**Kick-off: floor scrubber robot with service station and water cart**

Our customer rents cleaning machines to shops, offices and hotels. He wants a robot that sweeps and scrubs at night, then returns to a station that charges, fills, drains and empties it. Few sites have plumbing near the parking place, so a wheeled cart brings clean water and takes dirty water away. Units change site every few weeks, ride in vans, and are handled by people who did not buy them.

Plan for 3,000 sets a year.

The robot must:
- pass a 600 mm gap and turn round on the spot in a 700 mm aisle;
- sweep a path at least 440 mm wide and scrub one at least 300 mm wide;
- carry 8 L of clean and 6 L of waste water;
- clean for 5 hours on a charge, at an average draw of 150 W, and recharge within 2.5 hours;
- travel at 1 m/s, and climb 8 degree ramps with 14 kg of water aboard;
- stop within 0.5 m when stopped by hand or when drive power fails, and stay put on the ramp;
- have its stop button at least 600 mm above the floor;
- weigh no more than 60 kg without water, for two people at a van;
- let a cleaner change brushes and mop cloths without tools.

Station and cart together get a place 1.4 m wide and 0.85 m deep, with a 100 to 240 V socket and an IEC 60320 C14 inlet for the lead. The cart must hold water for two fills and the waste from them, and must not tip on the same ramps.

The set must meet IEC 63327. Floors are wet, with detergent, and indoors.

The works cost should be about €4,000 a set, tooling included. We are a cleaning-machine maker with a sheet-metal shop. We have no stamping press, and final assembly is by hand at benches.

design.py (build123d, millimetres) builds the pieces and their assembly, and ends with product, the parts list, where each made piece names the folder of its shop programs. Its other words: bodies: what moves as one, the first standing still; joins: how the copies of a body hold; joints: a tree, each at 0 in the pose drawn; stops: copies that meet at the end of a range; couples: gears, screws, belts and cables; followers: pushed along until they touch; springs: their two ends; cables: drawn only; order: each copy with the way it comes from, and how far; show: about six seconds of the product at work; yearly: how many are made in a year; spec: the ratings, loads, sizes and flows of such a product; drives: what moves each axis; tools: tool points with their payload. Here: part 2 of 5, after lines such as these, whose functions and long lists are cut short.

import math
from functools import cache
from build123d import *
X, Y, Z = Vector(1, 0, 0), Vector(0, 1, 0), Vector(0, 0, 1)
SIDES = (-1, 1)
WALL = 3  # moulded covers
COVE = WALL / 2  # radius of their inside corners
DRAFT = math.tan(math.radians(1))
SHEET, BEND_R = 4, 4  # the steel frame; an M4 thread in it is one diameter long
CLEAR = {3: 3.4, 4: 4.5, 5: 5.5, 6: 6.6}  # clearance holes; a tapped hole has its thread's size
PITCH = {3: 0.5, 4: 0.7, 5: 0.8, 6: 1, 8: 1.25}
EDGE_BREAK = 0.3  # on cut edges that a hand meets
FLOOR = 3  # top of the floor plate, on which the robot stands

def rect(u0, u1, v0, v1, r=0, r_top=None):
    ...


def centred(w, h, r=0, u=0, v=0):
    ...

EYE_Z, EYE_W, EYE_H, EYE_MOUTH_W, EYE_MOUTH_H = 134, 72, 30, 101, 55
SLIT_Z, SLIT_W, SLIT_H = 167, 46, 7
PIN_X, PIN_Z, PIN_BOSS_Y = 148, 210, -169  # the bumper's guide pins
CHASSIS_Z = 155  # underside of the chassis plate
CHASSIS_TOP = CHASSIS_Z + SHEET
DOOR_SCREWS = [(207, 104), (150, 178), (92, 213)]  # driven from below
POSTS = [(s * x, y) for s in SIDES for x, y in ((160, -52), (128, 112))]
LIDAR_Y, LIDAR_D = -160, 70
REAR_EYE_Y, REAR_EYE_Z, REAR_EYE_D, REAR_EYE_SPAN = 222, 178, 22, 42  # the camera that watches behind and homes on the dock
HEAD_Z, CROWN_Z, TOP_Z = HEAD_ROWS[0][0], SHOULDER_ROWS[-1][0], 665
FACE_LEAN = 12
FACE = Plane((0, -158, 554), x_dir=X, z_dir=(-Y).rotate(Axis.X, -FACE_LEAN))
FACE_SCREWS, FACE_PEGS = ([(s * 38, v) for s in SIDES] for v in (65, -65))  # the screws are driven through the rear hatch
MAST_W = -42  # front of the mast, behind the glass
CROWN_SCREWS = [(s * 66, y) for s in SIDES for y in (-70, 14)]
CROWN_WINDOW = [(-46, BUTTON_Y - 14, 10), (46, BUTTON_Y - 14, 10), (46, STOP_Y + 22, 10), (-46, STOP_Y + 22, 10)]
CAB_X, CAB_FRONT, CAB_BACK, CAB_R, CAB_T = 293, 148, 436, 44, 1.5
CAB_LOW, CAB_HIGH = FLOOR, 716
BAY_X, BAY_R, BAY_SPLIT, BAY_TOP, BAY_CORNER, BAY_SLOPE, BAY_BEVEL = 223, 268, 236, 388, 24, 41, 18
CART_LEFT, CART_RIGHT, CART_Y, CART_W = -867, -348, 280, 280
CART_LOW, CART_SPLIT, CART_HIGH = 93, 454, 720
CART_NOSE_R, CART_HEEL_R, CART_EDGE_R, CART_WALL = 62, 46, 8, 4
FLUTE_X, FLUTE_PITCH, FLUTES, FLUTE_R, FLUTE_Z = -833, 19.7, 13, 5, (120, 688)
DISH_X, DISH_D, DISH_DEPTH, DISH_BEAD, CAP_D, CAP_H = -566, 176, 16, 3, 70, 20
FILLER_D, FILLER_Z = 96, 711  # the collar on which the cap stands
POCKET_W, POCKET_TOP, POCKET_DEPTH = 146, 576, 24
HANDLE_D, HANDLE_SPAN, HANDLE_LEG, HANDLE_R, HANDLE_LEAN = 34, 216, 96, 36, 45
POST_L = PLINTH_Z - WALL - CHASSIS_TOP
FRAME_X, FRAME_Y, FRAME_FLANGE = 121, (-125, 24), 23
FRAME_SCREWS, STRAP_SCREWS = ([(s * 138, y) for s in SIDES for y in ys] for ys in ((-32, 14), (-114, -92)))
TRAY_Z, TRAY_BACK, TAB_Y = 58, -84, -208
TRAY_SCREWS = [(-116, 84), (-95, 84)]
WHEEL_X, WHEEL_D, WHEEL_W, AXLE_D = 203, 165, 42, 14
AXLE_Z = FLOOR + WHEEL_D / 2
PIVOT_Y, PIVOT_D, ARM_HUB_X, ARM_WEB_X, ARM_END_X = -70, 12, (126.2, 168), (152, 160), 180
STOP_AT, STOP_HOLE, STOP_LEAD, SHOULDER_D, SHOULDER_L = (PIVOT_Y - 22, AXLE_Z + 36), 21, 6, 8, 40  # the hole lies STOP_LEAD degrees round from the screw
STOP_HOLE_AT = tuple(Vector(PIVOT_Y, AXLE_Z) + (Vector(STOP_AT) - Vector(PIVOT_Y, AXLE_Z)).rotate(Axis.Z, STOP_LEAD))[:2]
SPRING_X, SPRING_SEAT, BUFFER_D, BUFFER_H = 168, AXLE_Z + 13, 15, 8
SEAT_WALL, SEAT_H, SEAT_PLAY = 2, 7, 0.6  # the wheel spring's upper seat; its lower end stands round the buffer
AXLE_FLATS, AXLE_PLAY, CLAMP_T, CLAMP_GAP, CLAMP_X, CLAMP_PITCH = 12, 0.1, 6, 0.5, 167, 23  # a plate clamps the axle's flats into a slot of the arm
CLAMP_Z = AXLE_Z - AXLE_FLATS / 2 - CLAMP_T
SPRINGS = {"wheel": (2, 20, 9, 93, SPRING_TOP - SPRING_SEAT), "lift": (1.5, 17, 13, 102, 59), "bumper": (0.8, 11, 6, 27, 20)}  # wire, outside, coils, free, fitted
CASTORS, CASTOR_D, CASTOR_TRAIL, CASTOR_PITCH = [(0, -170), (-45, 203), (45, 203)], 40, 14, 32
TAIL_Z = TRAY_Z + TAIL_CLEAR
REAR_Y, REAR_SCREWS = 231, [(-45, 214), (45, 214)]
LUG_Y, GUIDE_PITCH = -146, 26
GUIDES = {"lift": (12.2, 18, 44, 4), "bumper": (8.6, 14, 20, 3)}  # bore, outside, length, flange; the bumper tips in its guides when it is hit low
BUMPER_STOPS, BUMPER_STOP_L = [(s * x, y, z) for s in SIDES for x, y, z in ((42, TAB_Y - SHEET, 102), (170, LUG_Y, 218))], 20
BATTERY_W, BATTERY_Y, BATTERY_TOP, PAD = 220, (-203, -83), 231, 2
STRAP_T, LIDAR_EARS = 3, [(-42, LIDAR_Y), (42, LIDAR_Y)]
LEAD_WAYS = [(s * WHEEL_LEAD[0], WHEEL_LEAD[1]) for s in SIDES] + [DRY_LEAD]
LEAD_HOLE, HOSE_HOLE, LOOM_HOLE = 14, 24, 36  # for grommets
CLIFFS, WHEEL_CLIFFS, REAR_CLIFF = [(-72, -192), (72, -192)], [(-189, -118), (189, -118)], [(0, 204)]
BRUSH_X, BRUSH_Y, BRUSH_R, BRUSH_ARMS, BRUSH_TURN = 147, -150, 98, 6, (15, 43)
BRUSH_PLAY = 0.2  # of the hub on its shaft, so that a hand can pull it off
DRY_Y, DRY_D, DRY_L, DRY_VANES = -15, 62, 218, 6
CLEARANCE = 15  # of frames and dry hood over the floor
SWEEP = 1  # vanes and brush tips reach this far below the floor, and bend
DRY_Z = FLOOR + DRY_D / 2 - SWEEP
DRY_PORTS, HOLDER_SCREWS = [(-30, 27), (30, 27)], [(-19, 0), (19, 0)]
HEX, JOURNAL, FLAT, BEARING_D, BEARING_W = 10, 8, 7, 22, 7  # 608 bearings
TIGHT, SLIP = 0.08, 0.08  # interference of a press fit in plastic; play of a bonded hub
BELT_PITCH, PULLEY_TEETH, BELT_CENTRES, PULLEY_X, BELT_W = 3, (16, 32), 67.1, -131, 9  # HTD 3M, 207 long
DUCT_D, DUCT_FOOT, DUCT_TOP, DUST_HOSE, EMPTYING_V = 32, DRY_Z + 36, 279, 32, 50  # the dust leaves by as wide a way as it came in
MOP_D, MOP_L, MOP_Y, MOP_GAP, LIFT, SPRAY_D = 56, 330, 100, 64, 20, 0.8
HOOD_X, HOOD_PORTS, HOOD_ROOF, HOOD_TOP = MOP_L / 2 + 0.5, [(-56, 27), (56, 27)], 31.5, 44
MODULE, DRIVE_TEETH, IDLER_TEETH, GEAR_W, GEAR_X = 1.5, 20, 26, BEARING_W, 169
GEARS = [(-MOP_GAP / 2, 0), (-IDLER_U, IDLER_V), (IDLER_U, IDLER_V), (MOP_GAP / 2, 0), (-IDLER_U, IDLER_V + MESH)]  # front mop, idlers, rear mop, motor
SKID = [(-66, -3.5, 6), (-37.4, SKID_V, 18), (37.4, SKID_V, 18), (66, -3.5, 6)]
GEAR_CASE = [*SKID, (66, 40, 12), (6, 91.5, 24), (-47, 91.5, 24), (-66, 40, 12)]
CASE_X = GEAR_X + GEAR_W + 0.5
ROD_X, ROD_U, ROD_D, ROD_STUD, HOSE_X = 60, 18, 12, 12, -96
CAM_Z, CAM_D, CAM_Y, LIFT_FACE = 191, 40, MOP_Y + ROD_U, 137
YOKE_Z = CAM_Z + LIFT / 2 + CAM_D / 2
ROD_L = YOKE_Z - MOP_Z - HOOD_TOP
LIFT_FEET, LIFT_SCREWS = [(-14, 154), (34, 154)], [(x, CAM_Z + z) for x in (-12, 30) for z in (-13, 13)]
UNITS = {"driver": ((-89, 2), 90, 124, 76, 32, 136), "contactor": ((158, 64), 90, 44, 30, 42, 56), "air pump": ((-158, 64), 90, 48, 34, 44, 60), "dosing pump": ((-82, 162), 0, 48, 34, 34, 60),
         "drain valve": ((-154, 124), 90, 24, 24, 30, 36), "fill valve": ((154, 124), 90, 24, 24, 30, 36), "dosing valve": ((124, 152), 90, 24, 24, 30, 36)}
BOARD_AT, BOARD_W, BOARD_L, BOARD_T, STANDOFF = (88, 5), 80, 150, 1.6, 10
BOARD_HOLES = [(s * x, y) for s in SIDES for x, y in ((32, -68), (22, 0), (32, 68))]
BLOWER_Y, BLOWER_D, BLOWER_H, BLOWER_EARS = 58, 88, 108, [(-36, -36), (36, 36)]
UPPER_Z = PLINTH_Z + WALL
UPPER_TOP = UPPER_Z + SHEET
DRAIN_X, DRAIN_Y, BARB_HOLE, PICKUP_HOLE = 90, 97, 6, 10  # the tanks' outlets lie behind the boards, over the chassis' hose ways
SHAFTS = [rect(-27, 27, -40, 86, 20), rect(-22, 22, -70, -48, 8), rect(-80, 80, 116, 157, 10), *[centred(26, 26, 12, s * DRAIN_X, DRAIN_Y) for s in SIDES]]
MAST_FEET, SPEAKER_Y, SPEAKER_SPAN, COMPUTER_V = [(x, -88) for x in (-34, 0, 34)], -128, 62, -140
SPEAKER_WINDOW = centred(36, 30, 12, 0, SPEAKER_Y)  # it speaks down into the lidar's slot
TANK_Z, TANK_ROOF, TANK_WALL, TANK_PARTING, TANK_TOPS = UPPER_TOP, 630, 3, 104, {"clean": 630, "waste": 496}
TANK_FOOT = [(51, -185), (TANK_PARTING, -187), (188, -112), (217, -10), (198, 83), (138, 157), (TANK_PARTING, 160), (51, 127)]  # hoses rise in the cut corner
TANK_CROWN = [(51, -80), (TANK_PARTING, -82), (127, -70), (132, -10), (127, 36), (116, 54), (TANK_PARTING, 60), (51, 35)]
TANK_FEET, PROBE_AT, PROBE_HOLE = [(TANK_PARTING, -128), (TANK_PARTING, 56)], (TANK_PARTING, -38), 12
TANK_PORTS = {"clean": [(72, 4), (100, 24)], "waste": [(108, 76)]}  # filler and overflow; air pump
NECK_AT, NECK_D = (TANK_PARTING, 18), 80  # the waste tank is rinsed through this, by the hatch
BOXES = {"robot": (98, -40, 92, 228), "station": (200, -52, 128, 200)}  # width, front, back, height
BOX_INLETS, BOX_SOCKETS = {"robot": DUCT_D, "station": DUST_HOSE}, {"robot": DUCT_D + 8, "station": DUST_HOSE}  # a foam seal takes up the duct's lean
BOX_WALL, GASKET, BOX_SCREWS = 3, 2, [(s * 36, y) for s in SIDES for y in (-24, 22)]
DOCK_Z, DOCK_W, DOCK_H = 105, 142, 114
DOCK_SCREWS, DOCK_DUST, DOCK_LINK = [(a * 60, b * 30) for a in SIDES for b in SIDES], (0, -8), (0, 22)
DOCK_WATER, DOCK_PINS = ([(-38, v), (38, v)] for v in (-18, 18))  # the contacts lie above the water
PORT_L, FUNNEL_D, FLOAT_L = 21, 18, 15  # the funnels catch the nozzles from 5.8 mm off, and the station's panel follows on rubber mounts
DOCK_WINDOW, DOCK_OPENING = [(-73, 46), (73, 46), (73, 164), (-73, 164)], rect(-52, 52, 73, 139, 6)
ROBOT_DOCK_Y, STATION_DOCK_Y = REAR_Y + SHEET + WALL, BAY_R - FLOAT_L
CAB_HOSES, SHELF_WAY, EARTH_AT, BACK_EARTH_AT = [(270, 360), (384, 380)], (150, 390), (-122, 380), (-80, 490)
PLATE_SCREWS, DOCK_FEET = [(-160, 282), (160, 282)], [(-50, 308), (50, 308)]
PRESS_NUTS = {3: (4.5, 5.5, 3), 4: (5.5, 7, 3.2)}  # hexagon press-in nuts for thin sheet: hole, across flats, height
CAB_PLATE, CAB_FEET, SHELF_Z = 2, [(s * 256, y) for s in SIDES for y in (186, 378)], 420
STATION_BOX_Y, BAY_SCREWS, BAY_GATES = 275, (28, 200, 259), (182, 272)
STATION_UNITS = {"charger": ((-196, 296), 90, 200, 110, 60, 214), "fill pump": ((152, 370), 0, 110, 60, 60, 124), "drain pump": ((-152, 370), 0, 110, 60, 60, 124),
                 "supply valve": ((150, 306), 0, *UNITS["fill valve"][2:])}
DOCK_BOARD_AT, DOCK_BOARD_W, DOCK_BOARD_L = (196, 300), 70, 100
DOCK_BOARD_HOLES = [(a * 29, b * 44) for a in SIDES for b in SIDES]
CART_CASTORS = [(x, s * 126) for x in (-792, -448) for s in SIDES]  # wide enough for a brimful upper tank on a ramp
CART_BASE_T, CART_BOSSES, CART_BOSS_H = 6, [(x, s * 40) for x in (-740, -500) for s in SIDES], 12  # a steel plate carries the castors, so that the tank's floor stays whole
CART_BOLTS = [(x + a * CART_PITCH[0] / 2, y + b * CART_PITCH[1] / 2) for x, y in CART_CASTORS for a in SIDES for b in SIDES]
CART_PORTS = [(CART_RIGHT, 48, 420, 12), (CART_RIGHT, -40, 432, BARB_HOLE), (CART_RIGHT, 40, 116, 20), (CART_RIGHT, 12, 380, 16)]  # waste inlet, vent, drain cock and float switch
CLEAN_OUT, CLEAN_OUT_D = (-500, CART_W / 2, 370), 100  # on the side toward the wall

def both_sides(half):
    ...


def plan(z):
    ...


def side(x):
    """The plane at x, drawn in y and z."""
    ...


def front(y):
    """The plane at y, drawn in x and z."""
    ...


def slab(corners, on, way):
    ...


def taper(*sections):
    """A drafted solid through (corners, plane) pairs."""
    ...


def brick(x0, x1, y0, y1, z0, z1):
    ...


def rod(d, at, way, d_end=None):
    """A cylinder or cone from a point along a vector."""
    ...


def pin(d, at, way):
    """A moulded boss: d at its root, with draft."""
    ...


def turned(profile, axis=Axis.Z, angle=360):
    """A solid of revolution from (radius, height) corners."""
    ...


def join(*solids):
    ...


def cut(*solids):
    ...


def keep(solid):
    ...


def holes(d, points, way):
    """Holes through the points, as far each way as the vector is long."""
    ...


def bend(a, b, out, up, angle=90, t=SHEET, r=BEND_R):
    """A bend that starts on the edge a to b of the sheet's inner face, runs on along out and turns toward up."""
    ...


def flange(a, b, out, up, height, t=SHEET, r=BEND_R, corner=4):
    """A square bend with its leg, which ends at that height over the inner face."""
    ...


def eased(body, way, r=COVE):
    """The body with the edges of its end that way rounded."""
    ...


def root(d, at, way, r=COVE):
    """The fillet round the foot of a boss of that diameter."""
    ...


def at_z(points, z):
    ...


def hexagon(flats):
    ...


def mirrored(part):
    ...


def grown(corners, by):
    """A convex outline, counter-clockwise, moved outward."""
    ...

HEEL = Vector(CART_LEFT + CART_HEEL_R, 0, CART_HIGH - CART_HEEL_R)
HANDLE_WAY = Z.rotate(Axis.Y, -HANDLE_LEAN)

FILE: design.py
HANDLE_SEAT = HEEL + HANDLE_WAY * (CART_HEEL_R - 4)


def cart_body(upper, inset):
    """One tank's outer shape, or with an inset the water's room."""
    low, high = (CART_SPLIT, CART_HIGH) if upper else (CART_LOW, CART_SPLIT)
    half, heel, way = CART_W / 2 - inset, CART_HEEL_R - inset, 1 if upper else -1
    with BuildPart() as tank:
        join(slab([(CART_LEFT + inset, low + inset, 0 if upper else heel), (-300, low + inset), (-300, high - inset), (CART_LEFT + inset, high - inset, heel if upper else 0)], front(-half), Y * 2 * half))
        keep(slab([(-900, -half), (CART_RIGHT - inset, -half, CART_NOSE_R - inset), (CART_RIGHT - inset, half, CART_NOSE_R - inset), (-900, half)], plan(0), Z * 800))
        seam, far = (low + inset, high - inset)[::way]
        fillet([e for e in tank.edges() if abs(e.center().Z - seam) > 1 and abs(e.center().Y) > 1 and (e.center().X < CART_LEFT + CART_HEEL_R or abs(e.center().Z - far) < 0.1)
                or abs(e.center().Z - far) < 0.1 and e.center().X > CART_RIGHT - 10], CART_EDGE_R - inset)
        if not inset:
            fillet(tank.faces().sort_by(Axis.Z)[0 if upper else -1].edges(), 2.5)
        flutes = []
        for k in range(FLUTES):
            end, r = FLUTE_Z[upper] - way * 9 * (k == 0), FLUTE_R + inset
            flute = turned([(0, end + way * r), (r, end + way * r, r - 0.5), (r, seam - way * 10), (0, seam - way * 10)])
            flutes += [flute.moved(Pos(FLUTE_X + k * FLUTE_PITCH, s * (CART_W / 2 + 1.5))) for s in SIDES]
        cut(*flutes)
        if upper:
            floor = CART_HIGH - DISH_DEPTH - inset
            r, top, seat = DISH_D / 2, CART_HIGH - inset, FILLER_Z - inset
            join(turned([(0, top - 1), (r + 19, top - 1), (r + 7, top + DISH_BEAD), (0, top + DISH_BEAD)]).moved(Pos(DISH_X, 0)))
            collar = [(0, seat), (FILLER_D / 2 - inset * 0.4, seat), (FILLER_D / 2 + 8 - inset * 0.4, floor)]
            cut(turned([*collar, (r - 20 + inset * 0.4, floor, 8 + inset), (r + inset * 0.4, top + DISH_BEAD), (r + 3, CART_HIGH + 6), (0, CART_HIGH + 6)]).moved(Pos(DISH_X, 0)))
            cut(slab(rect(-14 - inset, 14 + inset, CART_HIGH - 9 - inset, CART_HIGH + 5, 6 + inset, 0), side(DISH_X + FILLER_D / 2 + 12), X * 190))
            pocket = slab(rect(-POCKET_W / 2 - inset, POCKET_W / 2 + inset, CART_SPLIT - 30, POCKET_TOP + inset, 18 + inset), side(CART_RIGHT - POCKET_DEPTH - inset), X * 40)
            cut(pocket.fillet(6 + inset, pocket.faces().sort_by(Axis.X)[0].edges()))
            r = HANDLE_D / 2 + 3 + 0.3 * inset
            seat = turned([(0, -inset), (r, -inset), (r + 30, 20 - inset), (0, 20 - inset)])
            cut(*[seat.moved(Plane(HANDLE_SEAT + Y * (s * HANDLE_SPAN / 2), z_dir=HANDLE_WAY).location) for s in SIDES])
        else:
            r, top = 17 + 0.5 * inset, CART_LOW + CART_BOSS_H + inset
            cut(*[turned([(0, top), (r, top, 3 + inset), (r + 14, top - 20), (0, top - 20)]).moved(Pos(*p)) for p in CART_BOSSES])
    return tank.part


def make_cart_upper():
    with BuildPart() as tank:
        add(cart_body(True, 0))
        cut(cart_body(True, CART_WALL))
        holes(48, [(DISH_X, 0, FILLER_Z)], Z * 8)
    return tank.part


def make_cart_lower():
    with BuildPart() as tank:
        add(cart_body(False, 0))
        cut(cart_body(False, CART_WALL))
        holes(CLEAN_OUT_D, [CLEAN_OUT], Y * 6)
        for *at, d in CART_PORTS:
            holes(d, [at], X * 6)
    return tank.part


def cart_base_blank():
    (x0, y0), (x1, y1), low = CART_CASTORS[0], CART_CASTORS[-1], CART_LOW - CART_BASE_T
    with BuildPart() as base:
        join(slab(rect(x0 - 35, x1 + 35, y0 - 31, y1 + 31, 6), plan(low), Z * CART_BASE_T))
        cut(*[slab(rect(x0 + 35, x1 - 35, s * y1 - 40 + s * 30, s * y1 + 40 + s * 30, 20), plan(low), Z * CART_BASE_T) for s in SIDES])  # waisted between the castors
        holes(6, at_z(CART_BOLTS, low), Z * 7)
        holes(CLEAR[6], at_z(CART_BOSSES, low), Z * 7)
    return base.part


def make_cart_base():
    """Carries the castors, and keeps the cart's weight low when only its upper tank is full"""
    with BuildPart() as base:
        add(cart_base_blank())
        chamfer([e for face in base.faces().filter_by(Plane.XY) for e in face.outer_wire().edges()], EDGE_BREAK)
    return base.part


def handle_body(inset):
    """Drawn flat, with its legs along y."""
    half = HANDLE_SPAN / 2
    with BuildPart() as handle:
        with BuildLine() as path:
            FilletPolyline((-half, inset), (-half, HANDLE_LEG), (half, HANDLE_LEG), (half, inset), radius=HANDLE_R)
        with BuildSketch(Plane((-half, inset, 0), z_dir=Y)):
            Circle(HANDLE_D / 2 - inset)
        sweep(path=path.line)
    return handle.part


def make_cart_handle():
    with BuildPart() as handle:
        add(handle_body(0))
        cut(handle_body(3))
        holes(13, [(HANDLE_SPAN / 2, 0, 0)], Y * 5)  # where it was blown
    return handle.part


# The robot's frame

def ears(unit):
    (x, y), turn, *_, span = unit
    return [(x + s * span / 2 * (turn == 0), y + s * span / 2 * (turn != 0)) for s in SIDES]


def shifted(points, by):
    return [(p[0] + by[0], p[1] + by[1], *p[2:]) for p in points]


def circle_of(count, d, first=45):
    return [(d / 2 * math.cos(a), d / 2 * math.sin(a)) for a in (math.radians(first + k * 360 / count) for k in range(count))]


def castor_bolts(castors):
    return [(x + a * CASTOR_PITCH / 2, y + b * CASTOR_PITCH / 2) for x, y in castors for a in SIDES for b in SIDES]


FLANK_SCREWS = [(s * x, y) for s in SIDES for x, y in DOOR_SCREWS]
LIFT_GUIDE_HOLES = [(a * GUIDE_PITCH / 2, b * GUIDE_PITCH / 2) for a in SIDES for b in SIDES]
LIFT_GUIDE_SCREWS = [p for s in SIDES for p in shifted(LIFT_GUIDE_HOLES, (s * ROD_X, CAM_Y))]
PIN_GUIDE_SCREWS = [(s * PIN_X + a * GUIDE_PITCH / 2, LUG_Y, PIN_Z) for s in SIDES for a in SIDES]
BUMP_SENSORS = [(s * PIN_X, LUG_Y, 184) for s in SIDES]
TAB_SENSORS = [(0, TAB_Y - SHEET, EYE_Z, 92), (0, TAB_Y - SHEET, SLIT_Z, 62), (0, TAB_Y - SHEET, 88, 36)]  # camera, laser and bumper switch: place, distance between the ears
SENSOR_SPAN = 30
BRUSH_SCREWS = [p for s in SIDES for p in shifted(circle_of(4, 28), (s * BRUSH_X, BRUSH_Y))]
DRY_MOTOR_SCREWS = shifted(circle_of(4, 35), (DRY_Y, DRY_Z + BELT_CENTRES))
MOP_MOTOR_SCREWS = shifted(circle_of(4, 35), GEARS[4])


def pair(at, span):
    return [(at[0] + s * span / 2, *at[1:3]) for s in SIDES]


def lengthwise(points, z):
    """The screws of range sensors that lie along y."""
    return [(x, y + s * SENSOR_SPAN / 2, z) for x, y in points for s in SIDES]


def make_chassis():
    edge, bay, start = WHEEL_X - WHEEL_W / 2 - 4, BATTERY_W / 2 + 4, LUG_Y + SHEET + BEND_R
    half = [(bay, BATTERY_Y[1] + 4, 4), (bay, start), (edge, start), (edge, 88, 6), (260, 88), (260, REAR_Y)]
    with BuildPart() as chassis:
        join(slab(both_sides(half), plan(CHASSIS_Z), Z * SHEET))
        keep(rod(486, (0, 0, CHASSIS_Z), Z * SHEET))
        for s in SIDES:
            flange((s * bay, start, CHASSIS_TOP), (s * edge, start, CHASSIS_TOP), -Y, Z, PIN_Z + 15 - CHASSIS_TOP)
            cut(slab(rect(s * 96 - 15, s * 96 + 15, 86, 138, 10), plan(CHASSIS_Z), Z * SHEET))  # ways for the mop module's hoses and cable
        cut(slab(rect(-70, 70, 168, 205, 9), plan(CHASSIS_Z), Z * SHEET))
        holes(LEAD_HOLE, at_z(LEAD_WAYS, CHASSIS_Z), Z * 5)
        holes(DUCT_D + 3, [(0, DRY_Y, CHASSIS_Z)], Z * 5)
        holes(GUIDES["lift"][1] + 0.4, [(s * ROD_X, CAM_Y, CHASSIS_Z) for s in SIDES], Z * 5)
        holes(CLEAR[4], at_z(FRAME_SCREWS + STRAP_SCREWS + REAR_SCREWS, CHASSIS_Z), Z * 5)
        holes(CLEAR[3], at_z(FLANK_SCREWS, CHASSIS_Z), Z * 5)
        holes(CLEAR[6], at_z(POSTS, CHASSIS_Z), Z * 5)
        holes(6, [(s * SPRING_X, 0, CHASSIS_Z) for s in SIDES], Z * 5)
        holes(4, at_z(LIFT_FEET + LIFT_GUIDE_SCREWS + shifted(BLOWER_EARS, (0, BLOWER_Y)) + [p for u in UNITS.values() for p in ears(u)], CHASSIS_Z), Z * 5)
        holes(3, at_z(pair((0, REAR_EYE_Y), REAR_EYE_SPAN) + shifted(BOARD_HOLES, BOARD_AT), CHASSIS_Z), Z * 5)
        holes(GUIDES["bumper"][1] + 0.4, [(s * PIN_X, LUG_Y, PIN_Z) for s in SIDES], Y * 5)
        holes(4, BUMPER_STOPS[1::2], Y * 5)
        holes(3, PIN_GUIDE_SCREWS + [p for at in BUMP_SENSORS for p in pair(at, SENSOR_SPAN)], Y * 5)
    return chassis.part


def side_frame(motor):
    (ahead, behind), top, x = FRAME_Y, CHASSIS_Z - SHEET, FRAME_X + SHEET
    with BuildPart() as frame:
        join(slab([(ahead, 68, 4), (DRY_Y - 37, 68, 4), (DRY_Y - 37, 44, 10), (DRY_Y - 26, FLOOR + CLEARANCE, 6), (behind, FLOOR + CLEARANCE, 10), (behind, top - BEND_R), (ahead, top - BEND_R)], side(FRAME_X), X * SHEET))
        flange((x, ahead, top - BEND_R), (x, behind, top - BEND_R), Z, X, FRAME_FLANGE)
        holes(4, at_z([p for p in FRAME_SCREWS + STRAP_SCREWS if p[0] > 0], top), Z * 5)
        for d, points in ((PIVOT_D, [(PIVOT_Y, AXLE_Z)]), (6, [STOP_AT]), (CLEAR[4], TRAY_SCREWS),
                          (3, shifted(HOLDER_SCREWS, (DRY_Y, DRY_Z))), (CLEAR[4], shifted(DRY_PORTS, (DRY_Y, DRY_Z)))):
            holes(d, [(FRAME_X, *p) for p in points], X * 5)
        cut(slab(rect(DRY_Y - 14.2, DRY_Y + 14.2, 0, DRY_Z + 14.2, 0, 14.1), side(FRAME_X), X * SHEET))  # the roller's idle end drops out with its bearing holder
        if motor:  # slots in which the belt is tensioned
            cut(*[slab(centred(d, d + 3, d / 2 - 0.2, y, z - 0.5), side(FRAME_X), X * SHEET) for d, (y, z) in [(22.4, (DRY_Y, DRY_Z + BELT_CENTRES)), *[(CLEAR[3], p) for p in DRY_MOTOR_SCREWS]]])
    return frame.part


def make_frame_right():
    return side_frame(False)


def make_frame_left():
    return mirrored(side_frame(True))


def make_front_tray():
    """Carries battery, front castor, brush motors and the sensors behind the bumper."""
    start, top, tab = FRAME_X - SHEET - BEND_R, TRAY_Z + SHEET, TAB_Y + BEND_R
    half = [(54, tab), (54, tab + 4), (58, tab + 4), (58, tab - 3), (104, tab - 3, 10), (170, -168, 14), (198, -139, 6), (198, -96, 5), (180, -96, 5), (180, -129, 4), (start - 3, -129), (start - 3, FRAME_Y[0]), (start, FRAME_Y[0]), (start, TRAY_BACK)]
    with BuildPart() as tray:
        join(slab(both_sides(half), plan(TRAY_Z), Z * SHEET))
        flange((-54, tab, top), (54, tab, top), -Y, Z, SLIT_Z + 12 - top)
        for s in SIDES:
            flange((s * start, FRAME_Y[0], top), (s * start, TRAY_BACK, top), X * s, Z, 33)
            holes(4, [(s * FRAME_X, *p) for p in TRAY_SCREWS], X * 5)
        holes(22.4, [(s * BRUSH_X, BRUSH_Y, top) for s in SIDES], Z * 5)
        holes(CLEAR[3], at_z(BRUSH_SCREWS, top), Z * 5)
        holes(4, at_z(castor_bolts(CASTORS[:1]), top), Z * 5)
        holes(3, [p for at in at_z(CLIFFS, top) for p in pair(at, SENSOR_SPAN)] + lengthwise(WHEEL_CLIFFS, top), Z * 5)
        holes(4, BUMPER_STOPS[::2], Y * 5)
        holes(3, [p for *at, span in TAB_SENSORS for p in pair(at, span)], Y * 5)
    return tray.part


def make_rear_bracket():
    """Carries the rear castors and the dock panel."""
    low, high = TAIL_Z + SHEET, CHASSIS_Z - SHEET
    with BuildPart() as bracket:
        join(brick(-70, 70, REAR_Y, REAR_Y + SHEET, low + BEND_R, high - BEND_R))
        flange((-70, REAR_Y, low + BEND_R), (70, REAR_Y, low + BEND_R), -Z, -Y, 51)
        flange((-70, REAR_Y, high - BEND_R), (70, REAR_Y, high - BEND_R), Z, -Y, 26)
        cut(slab(DOCK_OPENING, front(REAR_Y), Y * SHEET))
        holes(4, at_z(castor_bolts(CASTORS[1:]), low), Z * 5)
        holes(3, lengthwise(REAR_CLIFF, low), Z * 5)
        holes(4, at_z(REAR_SCREWS, high), Z * 5)
        holes(4, [(u, REAR_Y, DOCK_Z + v) for u, v in DOCK_SCREWS], Y * 5)
    return bracket.part


def make_battery_strap():
    """Holds the battery down and carries the lidar."""
    t, x, (y0, y1), foot = STRAP_T, BATTERY_W / 2 + 0.5, (-123, -83), CHASSIS_TOP + STRAP_T
    with BuildPart() as strap:
        half = [(x - t, y1), (x - t, y0), (70, y0, 10), (52, LIDAR_Y - 14, 10)]
        join(slab(both_sides(half), plan(BATTERY_TOP), Z * t))
        for s in SIDES:
            flange((s * (x - t), y0, BATTERY_TOP), (s * (x - t), y1, BATTERY_TOP), X * s, -Z, BATTERY_TOP - foot - t, t, t, 0)
            flange((s * (x + t), y0, foot + t), (s * (x + t), y1, foot + t), -Z, X * s, 35, t, t)
        holes(CLEAR[4], at_z(STRAP_SCREWS, foot), Z * 5)
        holes(3, at_z(LIDAR_EARS, BATTERY_TOP), Z * 5)
    return strap.part


def make_lift_bracket():
    start = CHASSIS_TOP + SHEET + BEND_R
    with BuildPart() as bracket:
        join(slab(rect(-24, 44, start, CAM_Z + 22, 0, 4), front(LIFT_FACE - SHEET), Y * SHEET))
        flange((-24, LIFT_FACE, start), (44, LIFT_FACE, start), -Z, Y, 26)
        holes(CLEAR[4], at_z(LIFT_FEET, CHASSIS_TOP), Z * 5)
        holes(CLEAR[4], [(x, LIFT_FACE, z) for x, z in LIFT_SCREWS], Y * 5)
        holes(14, [(0, LIFT_FACE, CAM_Z)], Y * 5)
    return bracket.part


def make_yoke():
    with BuildPart() as yoke:
        join(slab(centred(2 * ROD_X + 20, 20, 6, 0, CAM_Y), plan(YOKE_Z), Z * SHEET))
        holes(CLEAR[5], [(s * ROD_X, CAM_Y, YOKE_Z) for s in SIDES], Z * 5)
    return yoke.part


def make_upper_tray():
    half = [(70, -182, 30), (165, -125, 40), (208, -20, 40), (196, 70, 40), (134, 152, 20)]
    with BuildPart() as tray:
        join(slab(both_sides(half), plan(UPPER_Z), Z * SHEET))
        cut(*[slab(w, plan(UPPER_Z), Z * SHEET) for w in (*SHAFTS, SPEAKER_WINDOW, shifted(SHAFTS[2], (0, 20)))])  # the hoses' way is open at the back
        cut(*[countersunk(6, p, Z) for p in at_z(POSTS, UPPER_TOP)])  # the tanks stand over these heads
        holes(26, [(s * x, y, UPPER_Z) for s in SIDES for x, y in TANK_FEET], Z * 5)
        holes(4, at_z(MAST_FEET, UPPER_Z), Z * 5)
    return tray.part


def mast_v(z):
    """How far up the face's plane a bend of the mast starts whose centre is at that height."""
    return (z - FACE.from_local_coords((0, 0, MAST_W - SHEET - BEND_R)).Z) / FACE.y_dir.Z


def make_mast():
    """Leans with the face; carries bezel, computer and, on its top, the head shell."""
    ceiling, back = CROWN_Z - WALL - SHEET, FACE.offset(MAST_W - SHEET)
    low, high = mast_v(UPPER_TOP + SHEET + BEND_R), mast_v(ceiling - BEND_R)
    half = [(48, low), (48, -40, 8), (80, 0, 8), (80, high)]
    with BuildPart() as mast:
        join(slab(both_sides(half), back, FACE.z_dir * SHEET))
        for u, v, way, angle, z, end in ((48, low, -1, 90 + FACE_LEAN, UPPER_TOP, -78), (80, high, 1, 90 - FACE_LEAN, ceiling, 26)):
            a, b = back.from_local_coords((-u, v)), back.from_local_coords((u, v))
            join(bend(a, b, FACE.y_dir * way, -FACE.z_dir, angle), slab(rect(-u, u, (a - FACE.z_dir * BEND_R).Y, end, 0, 6), plan(z), Z * SHEET))
        cut(slab(centred(56, 70, 12), back, FACE.z_dir * SHEET), slab(CROWN_WINDOW, plan(ceiling), Z * SHEET), slab(SPEAKER_WINDOW, plan(UPPER_TOP), Z * SHEET))
        for d, points in ((3, [(0, COMPUTER_V + s * 62) for s in SIDES]), (CLEAR[4], FACE_SCREWS), (CLEAR[6], FACE_PEGS)):
            holes(d, [back.from_local_coords(p) for p in points], FACE.z_dir * 5)
        holes(CLEAR[4], at_z(MAST_FEET, UPPER_TOP), Z * 5)
        holes(3, at_z(pair((0, SPEAKER_Y), SPEAKER_SPAN), UPPER_TOP), Z * 5)
        holes(4, at_z(CROWN_SCREWS, ceiling), Z * 5)
    return mast.part


def make_post():
    with BuildPart() as post:
        join(turned([(0, 0), (7.5, 0), (8, 0.5), (8, POST_L - 0.5), (7.5, POST_L), (0, POST_L)]))
        cut(*[tapped_hole(6, (0, 0, z), way, 14) for z, way in ((0, Z), (POST_L, -Z))])
    return post.part


def drilled(d, at, way, depth):
    """A blind hole that ends in the drill's point."""
    return turned([(0, -1), (d / 2, -1), (d / 2, depth), (0, depth + 0.3 * d)]).moved(Plane(Vector(at), z_dir=way).location)


def tapped_hole(size, at, way, depth):
    return rod(size, at, way * depth) + drilled(size - PITCH[size], at, way, depth + 3 * PITCH[size])


# Wheel suspension

CLIP_X = ARM_HUB_X[1] + 1.1


def make_cross_shaft():
    r, end = PIVOT_D / 2 - 0.025, CLIP_X + 4
    half = [(8, FRAME_X), (r, FRAME_X), (r, CLIP_X), (5, CLIP_X), (5, CLIP_X + 1.3), (r, CLIP_X + 1.3), (r, end - 0.5), (r - 0.5, end), (0, end)]  # groove for DIN 6799 10
    with BuildPart() as shaft:
        join(turned([(a, -z) for a, z in half[::-1]] + half))
    return shaft.part


def axle_slot(less):
    return rect(less - (AXLE_D + AXLE_PLAY) / 2, (AXLE_D + AXLE_PLAY) / 2 - less, AXLE_Z - 20, AXLE_Z + AXLE_FLATS / 2 - less, 0, 3 * less)


def arm_pockets(grow=0.0):
    """They core the saddle's shoulders from both ends."""
    return [rod(4.6 + 2 * grow, (x, s * 11.6, AXLE_Z + 3.5), X * (deep + grow), 4 + 2 * grow) for x, deep in ((ARM_WEB_X[0], 10.5), (ARM_END_X, -8.5)) for s in SIDES]


def arm_casting():
    (h0, h1), (w0, w1), mid, (y, z) = ARM_HUB_X, ARM_WEB_X, sum(ARM_WEB_X) / 2, STOP_HOLE_AT
    foot = AXLE_Z - AXLE_FLATS / 2 + CLAMP_GAP
    web = [(PIVOT_Y - 9, AXLE_Z - 18, 15), (-22, foot + 0.4), (-14, foot + 0.4), (-14, SPRING_SEAT - 0.4), (PIVOT_Y + 14, AXLE_Z + 20, 20), (y + 7, z + 23, 16), (y - 24, z + 6, 16)]
    saddle = rect(-17, 17, foot, SPRING_SEAT, 1.5, 7.5)
    with BuildPart() as arm:
        join(taper((grown(web, -0.15), side(w0)), (web, side(mid)), (grown(web, -0.15), side(w1))))
        join(*[rod(24, (mid, PIVOT_Y, AXLE_Z), X * (end - mid), 24 - 4 * DRAFT * abs(end - mid)) for end in (h0, h1)])
        join(taper((grown(saddle, -0.15), side(w0)), (saddle, side(mid)), (grown(saddle, -0.35), side(ARM_END_X))))
        cut(taper((axle_slot(0.4), side(w0)), (axle_slot(0.55), side(mid)), (axle_slot(0.2), side(ARM_END_X))), *arm_pockets())
        cut(*[rod(STOP_HOLE, (mid, y, z), X * (s * 5), STOP_HOLE + 0.4) for s in SIDES], *[rod(11.2, (mid, PIVOT_Y, AXLE_Z), X * (s * 30), 13.2) for s in SIDES])
    return arm.part


CLAMP_SCREWS = [(CLAMP_X, s * CLAMP_PITCH / 2) for s in SIDES]


@cache
def make_arm_right():
    with BuildPart() as arm:
        add(arm_casting())
        holes(PIVOT_D + 2, [(ARM_WEB_X[1], PIVOT_Y, AXLE_Z)], X * 40)
        cut(slab(axle_slot(0), side(ARM_WEB_X[0]), X * 30), rod(4, (SPRING_X, 0, AXLE_Z), Z * 20))
        cut(*[tapped_hole(5, p, Z, 12) for p in at_z(CLAMP_SCREWS, CLAMP_Z + CLAMP_T + CLAMP_GAP)])
    return arm.part


def make_axle_clamp():
    """Its face on the axle's flat holds the motor's torque; friction holds the axle lengthwise."""
    with BuildPart() as clamp:
        join(slab(centred(2 * (ARM_END_X - CLAMP_X), CLAMP_PITCH + 17, 4), plan(0), Z * CLAMP_T))
        holes(CLEAR[5], [(0, y, 0) for _, y in CLAMP_SCREWS], Z * 7)
    return clamp.part


def make_arm_left():
    return mirrored(make_arm_right())


def coil(kind):
    wire, outside, _, _, fitted = SPRINGS[kind]
    with BuildPart() as spring:
        join(rod(outside, (0, 0, 0), Z * fitted))
        holes(outside - 2 * wire, [(0, 0, 0)], Z * fitted)
    return spring.part


def make_spring_seat():
    """Centres the wheel spring's upper end on the bump stop's bolt, clear of the tyre; z = 0 lies on the chassis"""
    wire, outside, *_ = SPRINGS["wheel"]
    rim, r, bore, t, lean = outside / 2, (outside - SEAT_PLAY) / 2 - wire, CLEAR[6] / 2, SEAT_WALL, SEAT_H * DRAFT
    spigot = [(r, t, t / 4), (r - lean, SEAT_H - 1), (r - 0.8, SEAT_H), (r - t + lean, SEAT_H), (r - t, t, t / 4)]
    with BuildPart() as seat:
        join(turned([(bore + 0.8, 0), (rim, 0), (rim, t), *spigot, (bore, t), (bore, 0.8)]))
    return seat.part


def guide_moulding(kind):
    bore, outside, length, thick = GUIDES[kind]
    plate, size, screws_at = (centred(36, 36, 5), 4, LIFT_GUIDE_HOLES) if kind == "lift" else (centred(GUIDE_PITCH + 9, 16, 7), 3, pair((0, 0), GUIDE_PITCH))
    with BuildPart() as guide:
        join(slab(plate, plan(0), Z * thick), rod(outside, (0, 0, thick), Z * (length - thick), outside - 0.8))
        cut(rod(bore - 0.5, (0, 0, length), -Z * length, bore - 1.3))
        holes(CLEAR[size], at_z(screws_at, 0), Z * 5)
    return guide.part


def make_guide(kind):
    """Slide bearing of a lift rod or a bumper pin"""
    with BuildPart() as guide:
        add(guide_moulding(kind))
        holes(GUIDES[kind][0], [(0, 0, 0)], Z * GUIDES[kind][2])
    return guide.part


# Brushes

def d_shape(d, flat, z0, z1):
    return rod(d, (0, 0, z0), Z * (z1 - z0)) & brick(-d, d, -d, flat - d / 2, z0, z1)

BRUSH_ARM = [(19.5, 32), (48, 22), (78, FLOOR + 4.5), (BRUSH_R, FLOOR + 3 - SWEEP)]  # top of an arm, from hub to tip
BRUSH_HUB_Z = (26, 52)


def make_side_brush():
    low, high = BRUSH_HUB_Z
    with BuildPart() as brush:
        join(turned(BRUSH_ARM + [(r, z - 3) for r, z in BRUSH_ARM[::-1]]))
        keep(Part() + [slab([(10, -2), (60, -2), (BRUSH_R + 1, -3.5), (BRUSH_R + 1, 3.5), (60, 2), (10, 2)], plan(0), Z * high).rotate(Axis.Z, k * 360 / BRUSH_ARMS) for k in range(BRUSH_ARMS)])
        join(turned([(0, high - 18), (6.5, high - 18), (7, high - 3), (16.5, high - 3), (18, low), (21, low), (21, low + 6), (19, high, 2), (0, high)]))
        cut(d_shape(JOURNAL + BRUSH_PLAY, FLAT + BRUSH_PLAY, high - 14, high))
        holes(CLEAR[3], [(0, 0, high - 18)], Z * 5)
    return brush.part


VANE = [(13, -12), (22, 2), (DRY_D / 2, 16), (DRY_D / 2, 19), (22, 9), (13, 8), (13, 28)]  # radius, angle
DRY_ROLLER = [tuple(Vector(r, 0).rotate(Axis.Z, k * 360 / DRY_VANES + a))[:2] for k in range(DRY_VANES) for r, a in VANE]


def make_dry_roller():
    """One section of TPU with swept vanes"""
    with BuildPart() as roller:
        join(slab(DRY_ROLLER, plan(-DRY_L / 2), Z * DRY_L))
        cut(slab(hexagon(HEX - TIGHT), plan(-DRY_L / 2), Z * DRY_L))
    return roller.part


# The dry roller's hexagon bore pushes onto a stub that stays in the robot with its pulley; two thumb screws free the idle end.
STUB_X = DRY_L / 2 - 10  # the roller slides off these 10 mm before it meets the frame
SHAFT_ENDS = {"dry": (BEARING_W - FRAME_X - SHEET, STUB_X - 1, True, None), "stub": (STUB_X, FRAME_X + SHEET - 2 * BEARING_W, False, (-PULLEY_X, 20)),
              "mop": (BEARING_W - HOOD_X, HOOD_X - BEARING_W, True, (GEAR_X - 1, GEAR_W + 1))}  # the hexagon's ends, an idle journal, start and length of the drive end's flat


def roller_shaft(kind):
    """Hexagon bar with its journals and a flat for gear or pulley"""
    start, shoulder, idle, flat = SHAFT_ENDS[kind]
    r = JOURNAL / 2
    journal = lambda z, end, s: turned([(0, z), (r, z), (r, end - s * 0.5), (r - 0.5, end), (0, end)])
    with BuildPart() as shaft:
        join(slab(hexagon(HEX), plan(start), Z * (shoulder - start)))
        if idle:
            join(journal(start, start - BEARING_W - 0.5, -1))
        if flat:
            join(journal(shoulder, sum(flat), 1))
            cut(brick(-r, r, FLAT - r, r, flat[0], sum(flat)))
    return shaft.part


def make_bearing_holder(bearings=1):
    """Seat of one or two 608 bearings"""
    with BuildPart() as holder:
        join(slab(centred(46, 30, 14), plan(0), Z * 3), pin(28.2, (0, 0, 0), -Z * bearings * BEARING_W))
        cut(rod(BEARING_D - TIGHT, (0, 0, 0), -Z * bearings * BEARING_W))
        holes(17, [(0, 0, 0)], Z * 5)
        holes(CLEAR[3], at_z(HOLDER_SCREWS, 0), Z * 5)
    return holder.part


DRY_HOOD = both_sides([(17, 36), (24, 24.5), (33.5, 12), (33.5, FLOOR + CLEARANCE - DRY_Z), (36, FLOOR + CLEARANCE - DRY_Z), (36, 31), (24, 40)])


def make_dry_hood():
    """Extruded; drawn in y and z about the roller"""
    with BuildPart() as hood:
        join(slab(DRY_HOOD, plan(-FRAME_X), Z * 2 * FRAME_X))
        cut(rod(DUCT_D, (0, 30, 0), Y * 12))
        cut(*[tapped_hole(4, (*p, s * FRAME_X), Z * -s, 11) for p in DRY_PORTS for s in SIDES])
    return hood.part


def make_duct():
    """From the dry hood up to the bag box"""
    with BuildPart() as duct:
        join(rod(DUCT_D, (0, 0, DUCT_FOOT), Z * (DUCT_TOP - DUCT_FOOT)))
        holes(DUCT_D - 4, [(0, 0, DRY_Z)], Z * DUCT_TOP)
    return duct.part


# The mop module

# Each roller comes up from the floor outside, is wrung by the gutter's lip, which bites 2 mm into the pile, and is then sprayed on its way down.
GUTTER = [(1.2, HOOD_ROOF), (1.2, 17.5), (7, 17.5), (18.2, 24), (19, 22.5), (8, 15.5), (1.2, 7.5)]
MOP_HOOD = [*[(-u, v) for u, v in GUTTER], *GUTTER[::-1], (46, HOOD_ROOF), (52, 22), (61, 14), (61, -12), (63.5, -12), (63.5, 30), (58, 35), (29, 35), (27, HOOD_TOP), (9, HOOD_TOP), (8, 38),
            (-9, 38), (-11, 35), (-58, 35), (-63.5, 30), (-63.5, -12), (-61, -12), (-61, 14), (-52, 22), (-46, HOOD_ROOF)]
GALLERY_V = 13
GALLERY = shifted(hexagon(4), (0, GALLERY_V))
GALLERY_ENDS = [((0, GALLERY_V, -HOOD_X), Z, BARB_HOLE), ((0, GALLERY_V, HOOD_X), -Z, 5)]  # feed and plug
SPRAY_WAY = (Vector(GUTTER[-2]) - Vector(GUTTER[-1])).normalized().cross(Z)  # square to the gutter's underside
SPRAYS = [(Vector(0, GALLERY_V, x), Vector(s * SPRAY_WAY.X, SPRAY_WAY.Y)) for s in SIDES for x in range(-140, 141, 40)]
PICKUP, PICKUP_DEPTH = (0, 38, HOSE_X), 18


def make_mop_hood():
    with BuildPart() as hood:
        join(slab(MOP_HOOD, plan(-HOOD_X), Z * 2 * HOOD_X))
        cut(slab(GALLERY, plan(-HOOD_X), Z * 2 * HOOD_X))
        cut(*[tapped_hole(4, (*p, s * HOOD_X), Z * -s, 14) for p in HOOD_PORTS for s in SIDES])
        cut(*[rod(SPRAY_D, at + way, way * 5) for at, way in SPRAYS], *[drilled(d, at, way, 8) for at, way, d in GALLERY_ENDS])
        cut(drilled(PICKUP_HOLE, PICKUP, -Y, PICKUP_DEPTH))
        cut(*[rod(8, (ROD_U, HOOD_TOP, s * ROD_X), Y * (HOOD_ROOF - HOOD_TOP)) for s in SIDES])
    return hood.part


def mop_cheek(corners):
    """An end plate with two bearing cups."""
    join(slab(corners, plan(HOOD_X), Z * 3))
    for u, v in (GEARS[0], GEARS[3]):
        join(pin(28.2, (u, v, HOOD_X), -Z * BEARING_W))
        join(root(28.2, (u, v, HOOD_X), -Z))
        cut(rod(BEARING_D - TIGHT, (u, v, HOOD_X), -Z * BEARING_W))
        holes(17, [(u, v, HOOD_X)], Z * 5)


def make_mop_end():
    with BuildPart() as end:
        mop_cheek([*SKID, (66, 42, 12), (-66, 42, 12)])
        holes(BARB_HOLE + 1, [(0, GALLERY_V, HOOD_X)], Z * 5)
        holes(CLEAR[4], at_z(HOOD_PORTS, HOOD_X), Z * 5)
    return end.part


def sunk_profile(size):
    head, r = 1.12 * size, CLEAR[size] / 2
    return [(head, 1), (head, 0), (r, r - head), (r, -12)]


def countersunk(size, at, way):
    """For an ISO 10642 head that comes from that way."""
    return turned([(0, 1), *sunk_profile(size), (0, -12)]).moved(Plane(Vector(at), z_dir=way).location)


def sunk_slot(size, at, way, play):
    """The same, drawn out both ways along x."""
    middle = slab(both_sides(sunk_profile(size)), Plane(at - X * play, x_dir=way.cross(X), z_dir=X), X * 2 * play)
    return middle.fuse(*[countersunk(size, at + X * (s * play), way) for s in SIDES]).clean()


def make_gear_case():
    """It is packed with grease, and its cover is sealed with liquid gasket."""
    floor = HOOD_X + 3
    with BuildPart() as case:
        mop_cheek(GEAR_CASE)
        join(taper((GEAR_CASE, plan(floor)), (grown(GEAR_CASE, -0.15), plan(CASE_X))) - taper((grown(GEAR_CASE, -2.4), plan(floor)), (grown(GEAR_CASE, -2.25), plan(CASE_X))))
        join(*[pin(9.5, (*p, floor), Z * (CASE_X - floor)) for p in HOOD_PORTS])
        inside = case.faces().filter_by(Plane.XY).sort_by_distance((0, 0, floor))[0]
        fillet([e for e in inside.edges() if e.geom_type != GeomType.CIRCLE or abs(e.radius - 17 / 2) > 0.01], 1.2)
        join(*[rod(12, (*p, floor), Z * (GEAR_X - floor)) for p in GEARS[1:3]])
        cut(*[pin(CLEAR[4] + 0.3, (*p, CASE_X), Z * (HOOD_X - CASE_X)) for p in HOOD_PORTS])
        holes(JOURNAL - TIGHT, at_z(GEARS[1:3], floor), Z * 5)
        holes(25.3, [(*GEARS[4], floor)], Z * 5)
        cut(*[countersunk(3, (*p, floor), Z) for p in MOP_MOTOR_SCREWS])
    return case.part


def make_gear_cover():
    with BuildPart() as cover:
        join(slab(GEAR_CASE, plan(CASE_X), Z * 3), *[rod(12, (*p, CASE_X), -Z * 0.4) for p in GEARS[1:3]])
        holes(JOURNAL + 0.1, at_z(GEARS[1:3], CASE_X), Z * 5)  # the idlers' pins are borne at both ends
        cut(*[countersunk(4, (*p, CASE_X + 3), Z) for p in HOOD_PORTS])
    return cover.part


@cache
def gear_blank(teeth):
    """Involute teeth of 20 degrees with 0.15 of backlash; a tooth points along x."""
    pitch = MODULE * teeth / 2
    base, tip, root = pitch * math.cos(math.radians(20)), pitch + MODULE, pitch - 1.25 * MODULE
    involute = lambda r: math.tan(math.acos(base / r)) - math.acos(base / r)
    half = lambda r: math.pi / 2 / teeth - 0.0375 / pitch + involute(pitch) - involute(max(r, base))
    radii = [base + 0.05, base + 0.5, pitch, tip - 0.7, tip]
    edges = []
    for k in range(teeth):
        point = lambda r, s, n=k: Vector(r, 0).rotate(Axis.Z, math.degrees(2 * math.pi * n / teeth + s * half(r)))
        edges += [Edge.make_line(point(root, -1), point(radii[0], -1)), Edge.make_spline([point(r, -1) for r in radii]), Edge.make_line(point(tip, -1), point(tip, 1)),
                  Edge.make_spline([point(r, 1) for r in radii[::-1]]), Edge.make_line(point(radii[0], 1), point(root, 1)), Edge.make_line(point(root, 1), point(root, -1, k + 1))]
    return Solid.extrude(Face(Wire(edges)), Z * GEAR_W)


def make_drive_gear():
    with BuildPart() as gear:
        add(gear_blank(DRIVE_TEETH))
        cut(d_shape(JOURNAL + SLIP, FLAT + SLIP, 0, GEAR_W))
    return gear.part


IDLER_BORE = BEARING_D - 0.01


def make_idler_gear(bore=IDLER_BORE):
    """It runs on a 608 bearing."""
    with BuildPart() as gear:
        add(gear_blank(IDLER_TEETH))
        holes(bore, [(0, 0, 0)], Z * GEAR_W)
    return gear.part


def make_mop_hub():
    with BuildPart() as hub:
        join(turned([(0, 0), (17.4, 0), (18.4, 1), (18.4, 8), (15.8, 8), (15.6, 3), (8.2, 3), (8, 8), (0, 8)]))
        cut(slab(hexagon(HEX - TIGHT), plan(0), Z * 8))
    return hub.part


def make_lift_rod():
    r = ROD_D / 2
    with BuildPart() as lift_rod:
        join(turned([(0, -ROD_STUD), (3.2, -ROD_STUD), (4, 0.8 - ROD_STUD), (4, -2.65), (3.1, -2.65), (3.1, 0), (r, 0), (r, ROD_L - 0.5), (r - 0.5, ROD_L), (0, ROD_L)]))
        cut(tapped_hole(5, (0, 0, ROD_L), -Z, 10))
    return lift_rod.part


def make_cam():
    """Its centre is off the shaft along -y by half of the lift."""
    with BuildPart() as cam:
        join(rod(CAM_D, (0, -LIFT / 2, 0), Z * 8))
        cut(d_shape(JOURNAL + SLIP, FLAT + SLIP, 0, 8))
    return cam.part


# Tanks, bag boxes and dock panels

def tank_body(kind, inset):
    low, high, foot, top = TANK_Z + inset, TANK_TOPS[kind] - inset, 5 - 0.75 * inset, 5 - 0.6 * inset
    at = lambda z: [(a + (c - a) * (z - TANK_Z) / (TANK_ROOF - TANK_Z), b + (d - b) * (z - TANK_Z) / (TANK_ROOF - TANK_Z), 14) for (a, b), (c, d) in zip(TANK_FOOT, TANK_CROWN)]
    with BuildPart() as tank:
        join(taper(*[(grown(at(z), -inset * 1.02 - less), plan(z)) for z, less in ((low, foot), (low + foot, 0), (high - top, 0), (high, top))]))
        join(*[rod(29.6 - 0.83 * inset, (x, y, TANK_Z + 2 + inset), -Z * 4.5, 20.6 - 0.83 * inset) for x, y in TANK_FEET])
    return tank.part


def tank_holes(kind):
    """In the roof; the tank is blown through the last."""
    return [(p, BARB_HOLE) for p in TANK_PORTS[kind]] + [(PROBE_AT, PROBE_HOLE)] + [(NECK_AT, NECK_D)] * (kind == "waste")


def tank(kind):
    with BuildPart() as vessel:
        add(tank_body(kind, 0))
        cut(tank_body(kind, TANK_WALL))
        cut(*[rod(d, (*p, TANK_TOPS[kind]), -Z * 5) for p, d in tank_holes(kind)], rod(BARB_HOLE, (DRAIN_X, DRAIN_Y, TANK_Z), Z * 5))
    return vessel.part


def make_clean_tank():
    return tank("clean")


def make_waste_tank():
    return mirrored(tank("waste"))


def box_plan(kind, grow):
    width, ahead, behind, _ = BOXES[kind]
    return grown(rect(-width / 2, width / 2, ahead, behind, 12), grow)


def box_body(kind, inset):
    return taper((box_plan(kind, -2 - inset), plan(inset)), (box_plan(kind, 0.6 - inset), plan(BOXES[kind][3])))


def box_moulding(kind):
    """The robot's box stands loose on its two sockets, and lifts out to have its bag and filter changed."""
    d, socket_d = BOX_INLETS[kind], BOX_SOCKETS[kind]
    with BuildPart() as box:
        add(eased(box_body(kind, 0), -Z, COVE + BOX_WALL) if kind == "station" else box_body(kind, 0))  # the robot's socket reaches to the edge of its floor
        cut(eased(box_body(kind, BOX_WALL), -Z))
        join(pin(socket_d + 5.4, (0, DRY_Y, 0), -Z * 19), pin(d + 1, (0, DRY_Y, 1), Z * 22), pin(45, (0, BLOWER_Y, 0), -Z * 19))
        join(root(socket_d + 5.4, (0, DRY_Y, 0), -Z) & slab(box_plan(kind, -2), plan(1), -Z * 5), root(d + 1 - 2 * DRAFT * (BOX_WALL - 1), (0, DRY_Y, BOX_WALL), Z), root(45, (0, BLOWER_Y, 0), -Z))
        cut(eased(rod(socket_d + 0.1, (0, DRY_Y, -1), -Z * 19, socket_d + 0.5), Z), rod(socket_d, (0, DRY_Y, -17.5), -Z * 1.5, socket_d + 3))
        cut(rod(d - 4.6, (0, DRY_Y, -1), Z * 26, d - 4), rod(39.6, (0, BLOWER_Y, 4), -Z * 24, 40.2))
        if kind == "station":
            holes(CLEAR[3], at_z(BOX_SCREWS, 0), Z * 5)
    return box.part


EMPTYING_AT = (0, BOXES["robot"][2], EMPTYING_V)  # the station draws the dust out here


def bag_box(kind):
    with BuildPart() as box:
        add(box_moulding(kind))
        if kind == "robot":
            holes(DUST_HOSE, [EMPTYING_AT], Y * 8)
    return box.part


def box_lid(kind):
    with BuildPart() as lid:
        join(slab(box_plan(kind, 0.6), plan(0), Z * BOX_WALL))
        join(taper((box_plan(kind, -2.8), plan(0)), (box_plan(kind, -3.1), plan(-8))) - taper((box_plan(kind, -4.6), plan(0)), (box_plan(kind, -4.45), plan(-8))))
    return lid.part


DOCK_PORTS = [*[(*p, 10) for p in DOCK_WATER], (*DOCK_DUST, DUST_HOSE)]  # place and bore


def dock_moulding():
    with BuildPart() as panel:
        join(slab(centred(DOCK_W, DOCK_H, 3), plan(-WALL), Z * WALL))
        for *p, bore in DOCK_PORTS:
            join(pin(bore + 5, (*p, -WALL), Z * (WALL - PORT_L)), root(bore + 5, (*p, -WALL), -Z, WALL if bore < FUNNEL_D else COVE))
            cut(pin(bore - 0.4, (*p, -PORT_L), Z * PORT_L))
        holes(CLEAR[5], at_z(DOCK_PINS, 0), Z * 5)
        holes(12.2, [(*DOCK_LINK, 0)], Z * 5)
        holes(CLEAR[4], at_z(DOCK_SCREWS, 0), Z * 5)
    return panel.part


def make_dock_panel():
    """Two water ports, the dust port, two contacts and the infrared link; its face looks along z."""
    with BuildPart() as panel:
        add(dock_moulding())
        cut(*[rod(bore, (*p, 0), -Z * PORT_L) for *p, bore in DOCK_PORTS], *[rod(FUNNEL_D, (*p, 0), -Z * 5, FUNNEL_D - 10) for p in DOCK_WATER])
    return panel.part


def make_contact_pad():
    with BuildPart() as pad:
        join(turned([(0, -12), (2, -12), (2.5, -11.5), (2.5, -2), (1.9, -2), (1.9, 0), (9, 0), (9, 2.5), (8.5, 3), (0, 3)]))
    return pad.part


DOCK_GAP = STATION_DOCK_Y - ROBOT_DOCK_Y
NOZZLE_D, NOZZLE_STEM, NOZZLE_TIP, NOZZLE_GROOVE = 20, 12, 12.5, 7


def make_nozzle():
    """Its groove is for an O-ring 7.5 x 1.5, squeezed 20% in the robot's port."""
    r, v = NOZZLE_D / 2, NOZZLE_GROOVE
    tip = [(r, -1), (4.8, -1), (4.8, v - 1), (3.8, v - 1), (3.8, v + 1), (4.8, v + 1), (4.8, v + 2), (3.2, NOZZLE_TIP), (2.5, NOZZLE_TIP)]
    with BuildPart() as nozzle:
        join(turned([(2.5, -NOZZLE_STEM), (4.5, -NOZZLE_STEM), (5 + TIGHT / 2, 1 - NOZZLE_STEM), (5 + TIGHT / 2, 0), (r, 0), *shifted(tip, (0, DOCK_GAP))]))
    return nozzle.part


def bare_board(width, length, mounts):
    with BuildPart() as board:
        join(brick(-width / 2, width / 2, -length / 2, length / 2, 0, BOARD_T))
        holes(3.2, at_z(mounts, 0), Z * 2)
    return board.part


def make_main_board():
    return bare_board(BOARD_W, BOARD_L, BOARD_HOLES)


def make_dock_board():
    return bare_board(DOCK_BOARD_W, DOCK_BOARD_L, DOCK_BOARD_HOLES)


# Inside the cabinet

CAB_FLOOR, SHELF_TOP = CAB_LOW + SHEET, SHELF_Z + CAB_PLATE
LEDGE_Z = SHELF_TOP - 19 - BLOWER_H  # the emptying blower stands here
STATION_BLOWER = (0, STATION_BOX_Y + BLOWER_Y)
WET_EARS = [p for name in ("fill pump", "drain pump", "supply valve") for p in ears(STATION_UNITS[name])]


def cabinet_inside():
    return rect(-CAB_X + CAB_T, CAB_X - CAB_T, CAB_FRONT + CAB_T, CAB_BACK - 2 * CAB_T, CAB_R - CAB_T, 3)


def make_cabinet_base():
    with BuildPart() as base:
        join(slab(cabinet_inside(), plan(CAB_LOW), Z * SHEET))
        holes(2 * BAY_R, [(0, 0, CAB_LOW)], Z * 5)
        holes(3, at_z(PLATE_SCREWS, CAB_LOW), Z * 5)
        holes(4, at_z(DOCK_FEET + WET_EARS, CAB_LOW), Z * 5)
    return base.part


SHELF_NUTS = {4: [*ears(STATION_UNITS["charger"]), EARTH_AT], 3: shifted(BOX_SCREWS, (0, STATION_BOX_Y)) + shifted(DOCK_BOARD_HOLES, DOCK_BOARD_AT)}


def make_cabinet_shelf():
    with BuildPart() as shelf:
        join(slab(cabinet_inside(), plan(SHELF_Z), Z * CAB_PLATE))
        cut(slab(shifted(SHAFTS[0], (0, STATION_BOX_Y)), plan(SHELF_Z), Z * CAB_PLATE))
        cut(*[brick(s * (CAB_X - 24), s * CAB_X, CAB_BACK - 8, CAB_BACK, SHELF_Z, SHELF_TOP) for s in SIDES])  # passes the skin's press-in nuts
        holes(LOOM_HOLE, [(*SHELF_WAY, SHELF_Z)], Z * 5)
        for size, points in SHELF_NUTS.items():
            holes(PRESS_NUTS[size][0], at_z(points, SHELF_Z), Z * 5)
    return shelf.part
